Laboratories that build ultra-high-vacuum systems need a short flexible bellows coupling to join two CF63 ports, for example a pump and a chamber. The ports are never quite in line, they move apart and together when the system is baked, and the pump's vibration should not reach the chamber. Each port is anchored to its own frame. The bolt holes of the two ports can stand at any angle to each other, and neither port can be turned.

Fitters work from the side with M8 bolts, nuts and ordinary spanners. They tighten to about 20 N m on new copper gaskets, then spray helium round each joint to look for leaks. The coupling is handled in clean rooms and reopened many times.

The interface at both ends is CF63 to ISO 3669: 113.5 mm across and 17.5 mm thick, with eight 8.4 mm holes on 92.2 mm. The gasket recess is 82.55 mm, and the knife tip lies on 77.2 mm, 0.65 mm under the face, with a 20° outer flank.

| Need | Target or limit |
|---|---|
| Yearly volume | 400 |
| Length at rest between mating faces | 135 mm at most |
| Movement, one kind at a time | 10 mm closing, 5 mm opening, 8° tilt or 1.5 mm sideways offset |
| Life | 10,000 full axial movements |
| Axial stiffness | 20 N/mm at most |
| Pull on the ports, evacuated and fully opened | 500 N at most |
| Clear bore | 45 mm at least |
| Working pressure | down to 1e-10 mbar |
| Helium leak rate | under 1e-9 Pa m³/s |
| Bake | 250 °C |
| Second port's bolt holes | any angle |
| Nut access | spanner head 20 mm across |
| Leak search | sprayed helium reaches both gaskets |

# The design

**What the vacuum and the ports ask**

The standard fixes both end faces. My freedom lies between them, in at most 135 mm. The working pressure and the bake rule out rubber and sliding seals, so everything that holds vacuum is stainless steel and welded. I want every weld on the vacuum side, with the fit behind it open to air. A weld on the outside would leave a narrow gap that feeds gas into the vacuum for days.

The main loads are one atmosphere from outside, the imposed movements, and the bolts. At 20 N m, an M8 bolt pulls about 20 / (0.2 × 0.008) = 12.5 kN, so eight give 100 kN.

**Folds that open as well as close**

A bellows can be built from thin discs welded at their edges, or formed from one thin tube. Edge-welded discs move further for their length, but seven folds would need 14 discs and 13 seams between them, each a possible leak. A formed bellows has one lengthwise seam and a joint at each end. I choose the formed one and accept its weakness, which is opening: I allow only a tenth of the folded length.

That limit sets the number of folds. I take 78 mm outside and 57 mm inside, a ratio of 1.37, which hydroforming can reach, and a pitch of 8.6 mm. The mean diameter is 67.5 mm. An offset y over a folded length L strains the ends as much as an axial movement of 3 × 67.5 × y / L. Six folds are 51.6 mm long and may open 5.2 mm, but 1.5 mm of offset uses 5.9 mm, so six fail. Seven are 60.2 mm long and may open 6 mm. The offset then uses 5.0 mm, and 8° of tilt uses 33.75 × 0.14 = 4.7 mm. Seven it is.

The wall is a single ply of 0.15 mm 316L strip, which forming thins to about 0.135 mm. I estimate 11 N/mm for the seven folds. Stiffness goes with the cube of the wall, so 0.2 mm strip, thinned in the same proportion, would give about 26 N/mm and miss the limit. The thin wall pays under pressure. Treated as a strip held at both edges, a side wall sees 0.1 × 10.4² / (2 × 0.135²), about 300 MPa in bending. That is above the yield of annealed 316L, so I rely on the hardening that forming brings, and this needs a test. Before release, the formed wall's yield must be shown to exceed that stress, also at 250 °C; otherwise the strip must be thicker, within the stiffness limit.

The atmosphere pulls the ends together with 0.1 MPa × 3,580 mm², about 360 N. The folds alone would collapse under that, but the ports are anchored and can bear it, so I leave out tie rods.

**Joining foil to solid steel**

A 0.135 mm foil can't be fused straight to a heavy flange, because the foil melts away first. Each end of the bellows therefore has a straight cuff that goes through a thin lip on a turned neck. The cuff is rolled tight in a 57.4 mm seat, flared onto a cone that opens to 58.2 mm, and laser welded at its edge. The lip is 0.4 mm thick there, about three foils.

At the fixed end the weld lies 29.75 mm below the mating face, behind a 50.8 mm bore. The beam must pass the ledge in that bore and still come in through the mouth, which leaves angles from about 38° to 62° off the axis. I aim at 50°.

This neck could be turned in one piece with its flange. That would cut about 0.8 kg of steel to chips round the neck. A separate end tube costs one more weld, and I take it. Its spigot fits the flange's bore with 0.1 mm of play and ends flush with the recess floor. There its 0.8 mm wall is fused to a 0.6 mm lip, which a shallow groove frees from the flange.

**Meeting bolt holes at any angle**

With eight holes, two fixed flanges can be 22.5° out of step, and a bellows must not be twisted to make that up. One end has to turn. Two turning ends would add pieces and gain nothing, since the fitter bolts the fixed end first.

The turning end splits the CF flange in two. An insert carries the knife edge and is welded to the bellows side. A loose bolt ring carries the holes and the recess wall. Its pocket is 9.5 mm deep, and when the pocket's floor meets the insert's shoulder, the knife tip lies 0.65 mm under the ring's face. Play is 0.15 mm on the diameter, enough to turn by hand while the ring still centres the gasket.

The 8 mm floor under the pocket carries the bolts' pull. In shear it sees 100,000 / (π × 82.55 × 8) = 48 MPa. Pressed evenly by the insert's shoulder, on average 4.6 mm inside the pocket wall, it bends to about 166 MPa, close to the yield of annealed 304L. These sums don't cover the roll of the whole ring.

Without a stop, the ring would slide back onto the folds. A weld collar of 68 mm, larger than the ring's 64.5 mm bore, stops it after 2 mm. The collar also carries the lip for the second cuff. Two radial grooves in the ring's face, 4 mm wide and 1 mm deep, lead helium to the gasket's rim. The fixed flange has two like them, since without its own that joint would depend on the grooves of the port. They run in from the rim and end in the recess, short of the knife tip, which lies only 0.65 mm deep and would be cut by a groove right across.

**Room for nuts**

About 16 mm lies between the back of each flange and the first crest. A nut and washer take about 8 mm of it. Beside the nut, a 20 mm spanner head clears the collar by 46.1 − 10 − 34 = 2.1 mm. The bolts come in from the port's side. Two flanges, two such necks and the folds add up to 122.5 mm.

**Making 400 a year**

Small lots suit turning. The flange, insert, ring, end tube and collar are turned from 304L, whose low carbon suits the welds. The mating face, recess and knife edge of the fixed flange are cut in one chucking, so they run true. Bolt holes and leak grooves are milled afterwards. The bellows is hydroformed from seam-welded tube between ring dies, which give it flat crests and roots. It is formed with a spare half fold at each end, and these are trimmed on a lathe to leave the cuffs. No finished parts are bought in; gaskets and bolts belong to the installation.

Assembly starts with degreasing. The end tube is welded into the fixed flange, then the first cuff is rolled, flared and welded through the bore. Separately, the insert's neck goes through the ring into the collar and is welded, which makes the ring captive. Last, the collar's lip goes over the other cuff, length and parallelism are set in a jig, and that cuff is welded through the insert. Then come cleaning, drying, a helium test with the flanges restrained, and caps.

**Check against the brief**

- Volume, 400 a year: about eight a week, which suits the processes chosen; the hours per coupling are still to be worked out.
- Length: met, 122.5 mm.
- Movement: met on the limits I set, with 12 mm closing, 6 mm opening and 10° of tilt; 1.5 mm of offset uses 5.0 of the 6 mm, and 10 mm of closing takes 1.4 mm from each 5 mm gap between crests. These share one travel and can't be added.
- Life: to be tested. I estimate some 16,000 cycles from 12 mm closed to 6 mm open.
- Stiffness: to be tested, estimated at 11 N/mm.
- Pull: 360 N plus 5 × 11 N is about 415 N. Met if the stiffness is confirmed.
- Clear bore: met, 50.8 mm at the narrowest place, the end tube; at 8° of tilt about 47 mm stays clear straight through.
- Pressure and leak rate: to be tested on every coupling.
- Bake: not shown. All is stainless steel, but at 250 °C annealed 304L yields at some 110 MPa, less than the ring's floor sees; the welds are to be tested by a bake and a second helium test.
- Any hole angle: met, the ring turns all the way round.
- Nut access: met sideways. Along the axis only about 8 mm is left behind the nut, so it is to be tested with real bolts and spanners. If it is too tight, the necks must grow; 12.5 mm of length is left.
- Helium at both gaskets: met, the ring and the fixed flange each have two grooves of their own.
- Vibration: not shown. What passes the folds depends on the pump's speed and the masses at both ends, and must be worked out, then measured.
- Clean rooms and reopening: to be tested, for particles from the ring and wear of the knife edges; if these blunt, they need a harder steel.

Other weak spots remain. Nothing inside the coupling stops its travel or a twist, so the pipework must. With the ring slid back, the knife tip stands 1.35 mm proud of it and needs a cap, which isn't in the model yet. The ring's floor and its roll at full torque must be worked out, cold and at 250 °C, before release, and are to be tested; if they yield, the ring needs a stronger steel. A dented bellows can't be repaired.

design.py (build123d, millimetres) builds the pieces and their assembly, and ends with product, the parts list, where each made piece names the folder of its shop programs. Its other words: bodies: what moves as one, the first standing still; joins: how the copies of a body hold; joints: a tree, each at 0 in the pose drawn; holds_by: the pair that keeps a setting, or hand, or load; stops: copies that meet at the end of a range; springs: their two ends; order: each copy with the way it comes from, and how far; show: about six seconds of the product at work; set: formed after fitting; flexes: a piece that bends as the hinge; part_of: the larger machine; yearly: how many are made in a year; spec: the ratings, loads, sizes and flows of such a product; turn: leaves its place by turning; fills: oil, gas, sand, potting or vacuum in a vessel, not drawn.

FILE: design.py
from math import radians, tan

from build123d import *


LENGTH = 122.5  # between the mating faces, bellows free and bolt ring drawn up
EDGE_BREAK = 0.2
SLIP = 0.1  # play of a spigot in the seat that it is welded into

# Both flanges: CF63 (4.5 in), ISO 3669
FLANGE_D, FLANGE_T = 113.5, 17.5
BOLTS, BOLT_CIRCLE, BOLT_HOLE = 8, 92.2, 8.4
FIRST_HOLE = 180 / BOLTS
RECESS_D, FLOOR_DEPTH = 82.55, 1.2
KNIFE_D, KNIFE_DEPTH = 77.2, 0.65
FLANK_ANGLE, STEEP_ANGLE = 20, 70  # outside and inside the knife's tip
FLOOR_D = KNIFE_D - 2 * (FLOOR_DEPTH - KNIFE_DEPTH) / tan(radians(STEEP_ANGLE))
KNIFE = [(KNIFE_D / 2, -KNIFE_DEPTH), (FLOOR_D / 2, -FLOOR_DEPTH)]
RIM_CHAMFER = 0.5
RIM_LINE_R, RIM_LINE_DEPTH = 0.5, 0.3
LEAK_R, LEAK_DEPTH, LEAK_IN = 2.5, 1, 1  # helium test grooves, from the rim to just inside the recess, short of the knife

# Fixed flange
FIXED_TURN = 10.5  # its holes against those of the bolt ring
FIXED_BORE, WELD_LIP, RELIEF_W, RELIEF_DEPTH = 52.5, 0.6, 1.4, 0.8  # a groove frees the weld lip round the bore
RELIEF_D = FIXED_BORE + 2 * (WELD_LIP + RELIEF_W)
FOOT_W, FOOT_DEPTH = 1, 1.35  # behind the gasket, the flank levels off one tool's width short of the wall

# Rotatable flange: the bolt ring turns on the insert and gives it its recess wall
INSERT_D, INSERT_BORE = RECESS_D - 0.15, 60.2
POCKET_DEPTH, RING_BORE = 9.5, 64.5
RING_DROP = 2  # unbolted, the ring slides back this far onto the weld collar, which keeps it off the bellows

# Bellows: midway between the flanges, which leaves 16 of neck behind each for M8 nuts, washers and a ring spanner
BELLOWS_OD, BELLOWS_ID, PITCH, FOLDS = 78, 57, 8.6, 7
PLY, WALL = 0.15, 0.135  # the strip, and what forming thins it to
FOLD_FLAT, FOLD_R = 0.4 * PITCH, 0.3  # the forming dies give flat crests and roots, not half-round ones
FORMED_L, TRIM = (FOLDS + 1) * PITCH, 2.9  # a spare half fold is trimmed off each end, and its root is left as a straight cuff
BELLOWS_Z = (LENGTH - FORMED_L) / 2
CUFF_Z = BELLOWS_Z + TRIM  # from a mating face to the cuff's welded edge
SQUEEZE, BEND = 12, 10  # mm, degrees
STRETCH = 6

# Necks: end tube and weld collar each end in a lip; a cuff goes through its seat, is flared onto the cone behind, and is welded there
TUBE_D, TUBE_BORE = 63.5, 50.8  # the fixed end's mouth is narrower than the insert's
SEAT_D, SEAT_L, SEAT_CHAMFER = BELLOWS_ID + 2 * PLY + SLIP, 1.6, 0.3
FLARE_D, FLARE_L = SEAT_D + 0.8, 1
LIP_D, LIP_L = FLARE_D + 0.8, 4  # three foils thick at the weld
SEAT = [(SEAT_D / 2 + SEAT_CHAMFER, 0), (SEAT_D / 2, -SEAT_CHAMFER), (SEAT_D / 2, -SEAT_L), (FLARE_D / 2, -SEAT_L - FLARE_L)]
LIP_Z = CUFF_Z + FLARE_L + SEAT_L  # from a mating face to the lip's end
LEDGE_Z, LEDGE_R = 25, 0.5  # from a mating face to the step in the bore
LEDGE_DEPTH = LIP_Z - LEDGE_Z
LIP = [(FLARE_D / 2, -LEDGE_DEPTH), *reversed(SEAT), (LIP_D / 2, 0), (LIP_D / 2, -LIP_L)]  # its end is z = 0 and looks up
COLLAR_D, SOCKET_D, COLLAR_L = 68, TUBE_D + SLIP, LIP_Z - FLANGE_T - RING_DROP
TUBE_STEPS = [(TUBE_D, LIP_Z - FLANGE_T), (FIXED_BORE - SLIP, LIP_Z - FLOOR_DEPTH)]  # diameter, depth at which it ends
NECK_STEPS = [(TUBE_D, LEDGE_Z)]  # the insert's neck


def flank(d):
    """The point (r, z) of the knife's outer flank at diameter d."""
    return d / 2, -KNIFE_DEPTH - (d - KNIFE_D) / 2 * tan(radians(FLANK_ANGLE))


def stepped(depth, steps, bore):
    """The points (r, z) of a stepped neck, from the depth at which it starts round to the end of its bore."""
    points = []
    for d, end in steps:
        points += [(d / 2, -depth), (d / 2, -end)]
        depth = end
    return [*points, (bore / 2, -depth)]


def corner(section, point):
    return section.vertices().sort_by_distance(point)[0]


def flange_disc(inside, bore):
    """Rim, bolt holes and leak grooves of a CF63 flange round an inner profile; the mating face is z = 0 and looks up."""
    with BuildPart() as disc:
        with BuildSketch(Plane.XZ) as section:
            Polygon((RECESS_D / 2, 0), *inside, (bore / 2, -FLANGE_T), (FLANGE_D / 2, -FLANGE_T), (FLANGE_D / 2, 0), align=None)
            chamfer(section.vertices().group_by(Axis.X)[-1], RIM_CHAMFER)
            chamfer(corner(section, (bore / 2, -FLANGE_T)), RIM_CHAMFER)
            chamfer(corner(section, (RECESS_D / 2, 0)), EDGE_BREAK)
            with Locations((FLANGE_D / 2 + RIM_LINE_R - RIM_LINE_DEPTH, -FLANGE_T / 2)):
                Circle(RIM_LINE_R, mode=Mode.SUBTRACT)
        revolve(axis=Axis.Z)
        with Locations(Plane.XY, -Plane.XY.offset(-FLANGE_T)), PolarLocations(BOLT_CIRCLE / 2, BOLTS, FIRST_HOLE):
            CounterSinkHole(BOLT_HOLE / 2, BOLT_HOLE / 2 + EDGE_BREAK, counter_sink_angle=90)
        with Locations((0, -FLANGE_D / 2, LEAK_R - LEAK_DEPTH), (0, FLANGE_D / 2, LEAK_R - LEAK_DEPTH)):
            Cylinder(LEAK_R, FLANGE_D - RECESS_D + 2 * LEAK_IN, rotation=(90, 0, 0), mode=Mode.SUBTRACT)
    return disc.part


def make_fixed_flange():
    with BuildPart() as flange:
        foot = [(RECESS_D / 2, -FOOT_DEPTH), flank(RECESS_D - 2 * FOOT_W)]
        add(flange_disc([*foot, *KNIFE, (FIXED_BORE / 2, -FLOOR_DEPTH)], FIXED_BORE))
        with BuildSketch(Plane.XY.offset(-FLOOR_DEPTH)):
            Circle(RELIEF_D / 2)
            Circle(RELIEF_D / 2 - RELIEF_W, mode=Mode.SUBTRACT)
        extrude(amount=-RELIEF_DEPTH, mode=Mode.SUBTRACT)
    return flange.part


def make_bolt_ring():
    return flange_disc([(RECESS_D / 2, -POCKET_DEPTH), (RING_BORE / 2, -POCKET_DEPTH)], RING_BORE)


def make_insert():
    shoulder, neck = (INSERT_D / 2, -POCKET_DEPTH), stepped(POCKET_DEPTH, NECK_STEPS, INSERT_BORE)
    with BuildPart() as insert:
        with BuildSketch(Plane.XZ) as section:
            Polygon(shoulder, flank(INSERT_D), *KNIFE, (INSERT_BORE / 2, -FLOOR_DEPTH), *reversed(neck), align=None)
            chamfer(corner(section, shoulder), RIM_CHAMFER)
            chamfer(corner(section, neck[-1]), EDGE_BREAK)
        revolve(axis=Axis.Z)
    return insert.part


def make_end_tube():
    outside, ledge = stepped(LIP_L, TUBE_STEPS, TUBE_BORE), (TUBE_BORE / 2, -LEDGE_DEPTH)
    with BuildPart() as tube:
        with BuildSketch(Plane.XZ) as section:
            Polygon(*LIP, *outside, ledge, align=None)
            chamfer([corner(section, point) for point in (outside[0], outside[1], outside[-1], ledge)], EDGE_BREAK)
        revolve(axis=Axis.Z)
    return tube.part


def make_weld_collar():
    outside = stepped(LIP_L, [(COLLAR_D, COLLAR_L)], SOCKET_D)
    with BuildPart() as collar:
        with BuildSketch(Plane.XZ) as section:
            Polygon(*LIP, *outside, (SOCKET_D / 2, -LEDGE_DEPTH), align=None)
            chamfer([corner(section, point) for point in outside], EDGE_BREAK)
            fillet(corner(section, LIP[0]), LEDGE_R)
        revolve(axis=Axis.Z)
    return collar.part


def make_bellows():
    crest, root, cuff = (BELLOWS_OD - WALL) / 2, (BELLOWS_ID + WALL) / 2, (SEAT_D - WALL) / 2
    flats = [cuff, *[crest, root] * (FOLDS - 1), crest, cuff]
    bends = [(r, (k * PITCH + side * FOLD_FLAT) / 2) for k, r in enumerate(flats, 1) for side in (-1, 1)]
    flare = [((FLARE_D - WALL) / 2, TRIM), (cuff, TRIM + FLARE_L)]
    with BuildPart() as bellows:
        with BuildSketch(Plane.XZ):
            with BuildLine():
                FilletPolyline(*flare, *bends[1:-1], *[(r, FORMED_L - z) for r, z in reversed(flare)], radius=FOLD_R)
            trace(line_width=WALL)
        revolve(axis=Axis.Z)
    return bellows.part


if __name__ == "__main__":
    assembly = Compound(children=[
        Location((0, 0, 0), (180, 0, FIXED_TURN)) * make_fixed_flange(),  # Fixed flange-1
        Location((0, 0, LIP_Z)) * make_end_tube(),  # End tube-1
        Location((0, 0, BELLOWS_Z)) * make_bellows(),  # Bellows-1
        Location((0, 0, LENGTH - LIP_Z), (180, 0, 0)) * make_weld_collar(),  # Weld collar-1
        Location((0, 0, LENGTH - RING_DROP)) * make_bolt_ring(),  # Bolt ring-1
        Location((0, 0, LENGTH)) * make_insert(),  # Insert-1
    ])

STEEL, BELLOWS_STEEL = "stainless steel 304L", "stainless steel 316L"
UP = [0, 0, 1]
VACUUM_WALL = ["Fixed flange-1", "End tube-1", "Bellows-1", "Weld collar-1", "Insert-1"]

product = {
    "name": "CF63 flexible bellows coupling",
    "yearly": 400,
    "pieces": {
        "Fixed flange": {"folder": "fixed_flange", "material": STEEL, "finish": "stainless steel"},
        "End tube": {"folder": "end_tube", "material": STEEL, "finish": "stainless steel"},
        "Bellows": {"folder": "bellows", "material": BELLOWS_STEEL, "finish": "stainless steel",
                    "set": True},  # each cuff is rolled tight in its seat and flared, so that heat can't lift it off the lip
        "Weld collar": {"folder": "weld_collar", "material": STEEL, "finish": "stainless steel"},
        "Bolt ring": {"folder": "bolt_ring", "material": STEEL, "finish": "stainless steel"},
        "Insert": {"folder": "insert", "material": STEEL, "finish": "stainless steel"},
    },
    "bodies": {
        "fixed end": ["Fixed flange-1", "End tube-1"],
        "free end": ["Bellows-1", "Weld collar-1", "Insert-1"],  # only the bellows' top moves with this end
        "bolt ring": ["Bolt ring-1"],
    },
    "joins": [
        ["Bellows-1", "End tube-1", "weld"],  # laser, through the bore from the vacuum side: the cuff's edge to its lip; the lap vents to air
        ["Bellows-1", "Weld collar-1", "weld"],
        ["Weld collar-1", "Insert-1", "weld"],  # TIG without filler, from the vacuum side
        ["End tube-1", "Fixed flange-1", "weld"],
    ],
    "joints": [
        {"name": "flex", "type": "turn-slide", "on": "fixed end", "moves": "free end", "at": [0, 0, LENGTH / 2],
         "axis": UP, "about": [0, 1, 0], "range": {"slide": [-SQUEEZE, STRETCH], "turn": [-BEND, BEND]},
         "flexes": "Bellows-1", "holds_by": "load"},  # the two anchored ports move it, bear the vacuum's pull and end its travel
        {"name": "ring", "type": "turn-slide", "on": "free end", "moves": "bolt ring", "at": [0, 0, LENGTH - POCKET_DEPTH / 2],
         "axis": UP, "range": {"slide": [0, RING_DROP]}, "holds_by": "hand"},  # until the port's own bolts clamp it
    ],
    "stops": [
        {"joint": "ring.slide", "at": 0, "between": ["Bolt ring-1", "Weld collar-1"]},
        {"joint": "ring.slide", "at": RING_DROP, "between": ["Bolt ring-1", "Insert-1"]},
    ],
    "springs": [{"copy": "Bellows-1", "from": ["fixed end", [0, 0, CUFF_Z]], "to": ["free end", [0, 0, LENGTH - CUFF_Z]]}],
    "order": [
        {"put": ["Fixed flange-1"]},
        {"put": ["End tube-1"], "from": UP, "travel": 30},
        {"put": ["Bellows-1"], "from": UP, "travel": 20},
        {"group": "rotatable flange", "steps": [
            {"put": ["Weld collar-1"]},
            {"put": ["Bolt ring-1"], "from": UP, "travel": 20},
            {"put": ["Insert-1"], "from": UP, "travel": 30}]},
        {"put": ["@rotatable flange"], "from": UP, "travel": 20},
    ],
    "show": [
        {"move": {"ring.turn": 90}, "seconds": 1},
        {"move": {"ring.slide": RING_DROP}, "seconds": 0.5},
        {"move": {"flex.slide": -SQUEEZE}, "seconds": 0.9},
        {"move": {"flex.slide": STRETCH}, "seconds": 1},
        {"move": {"flex.slide": 0}, "seconds": 0.5},
        {"move": {"flex.turn": BEND}, "seconds": 0.7},
        {"move": {"flex.turn": -BEND}, "seconds": 1},
        {"move": {"flex.turn": 0}, "seconds": 0.7},
    ],
    "fills": [{"in": "Bellows-1", "of": "vacuum", "litres": 0.37}],
    "part_of": "ultra-high-vacuum system",
    "spec": {
        "mates": [["Fixed flange-1", "CF63 flange", [0, 0, 0], [0, 0, -1]],
                  ["Bolt ring-1", "CF63 flange", [0, 0, LENGTH], UP]],  # with the ring drawn up against the insert
        "vacuum": VACUUM_WALL, "mbar": 1e-10, "bake_c": 250, "range_c": [-196, 250],
        "flows": [{"of": "air", "bar": 1, "in": [0, 0, 2 * FLOOR_DEPTH], "out": [0, 0, LENGTH - 2 * FLOOR_DEPTH], "bore": 50}],  # as pumping starts
        "loads": [{"in": "Bellows-1", "bar": 1}],  # the atmosphere presses from outside, not from within
        "size": [FLANGE_D, FLANGE_D, LENGTH - KNIFE_DEPTH], "grams": 2150,
    },
}
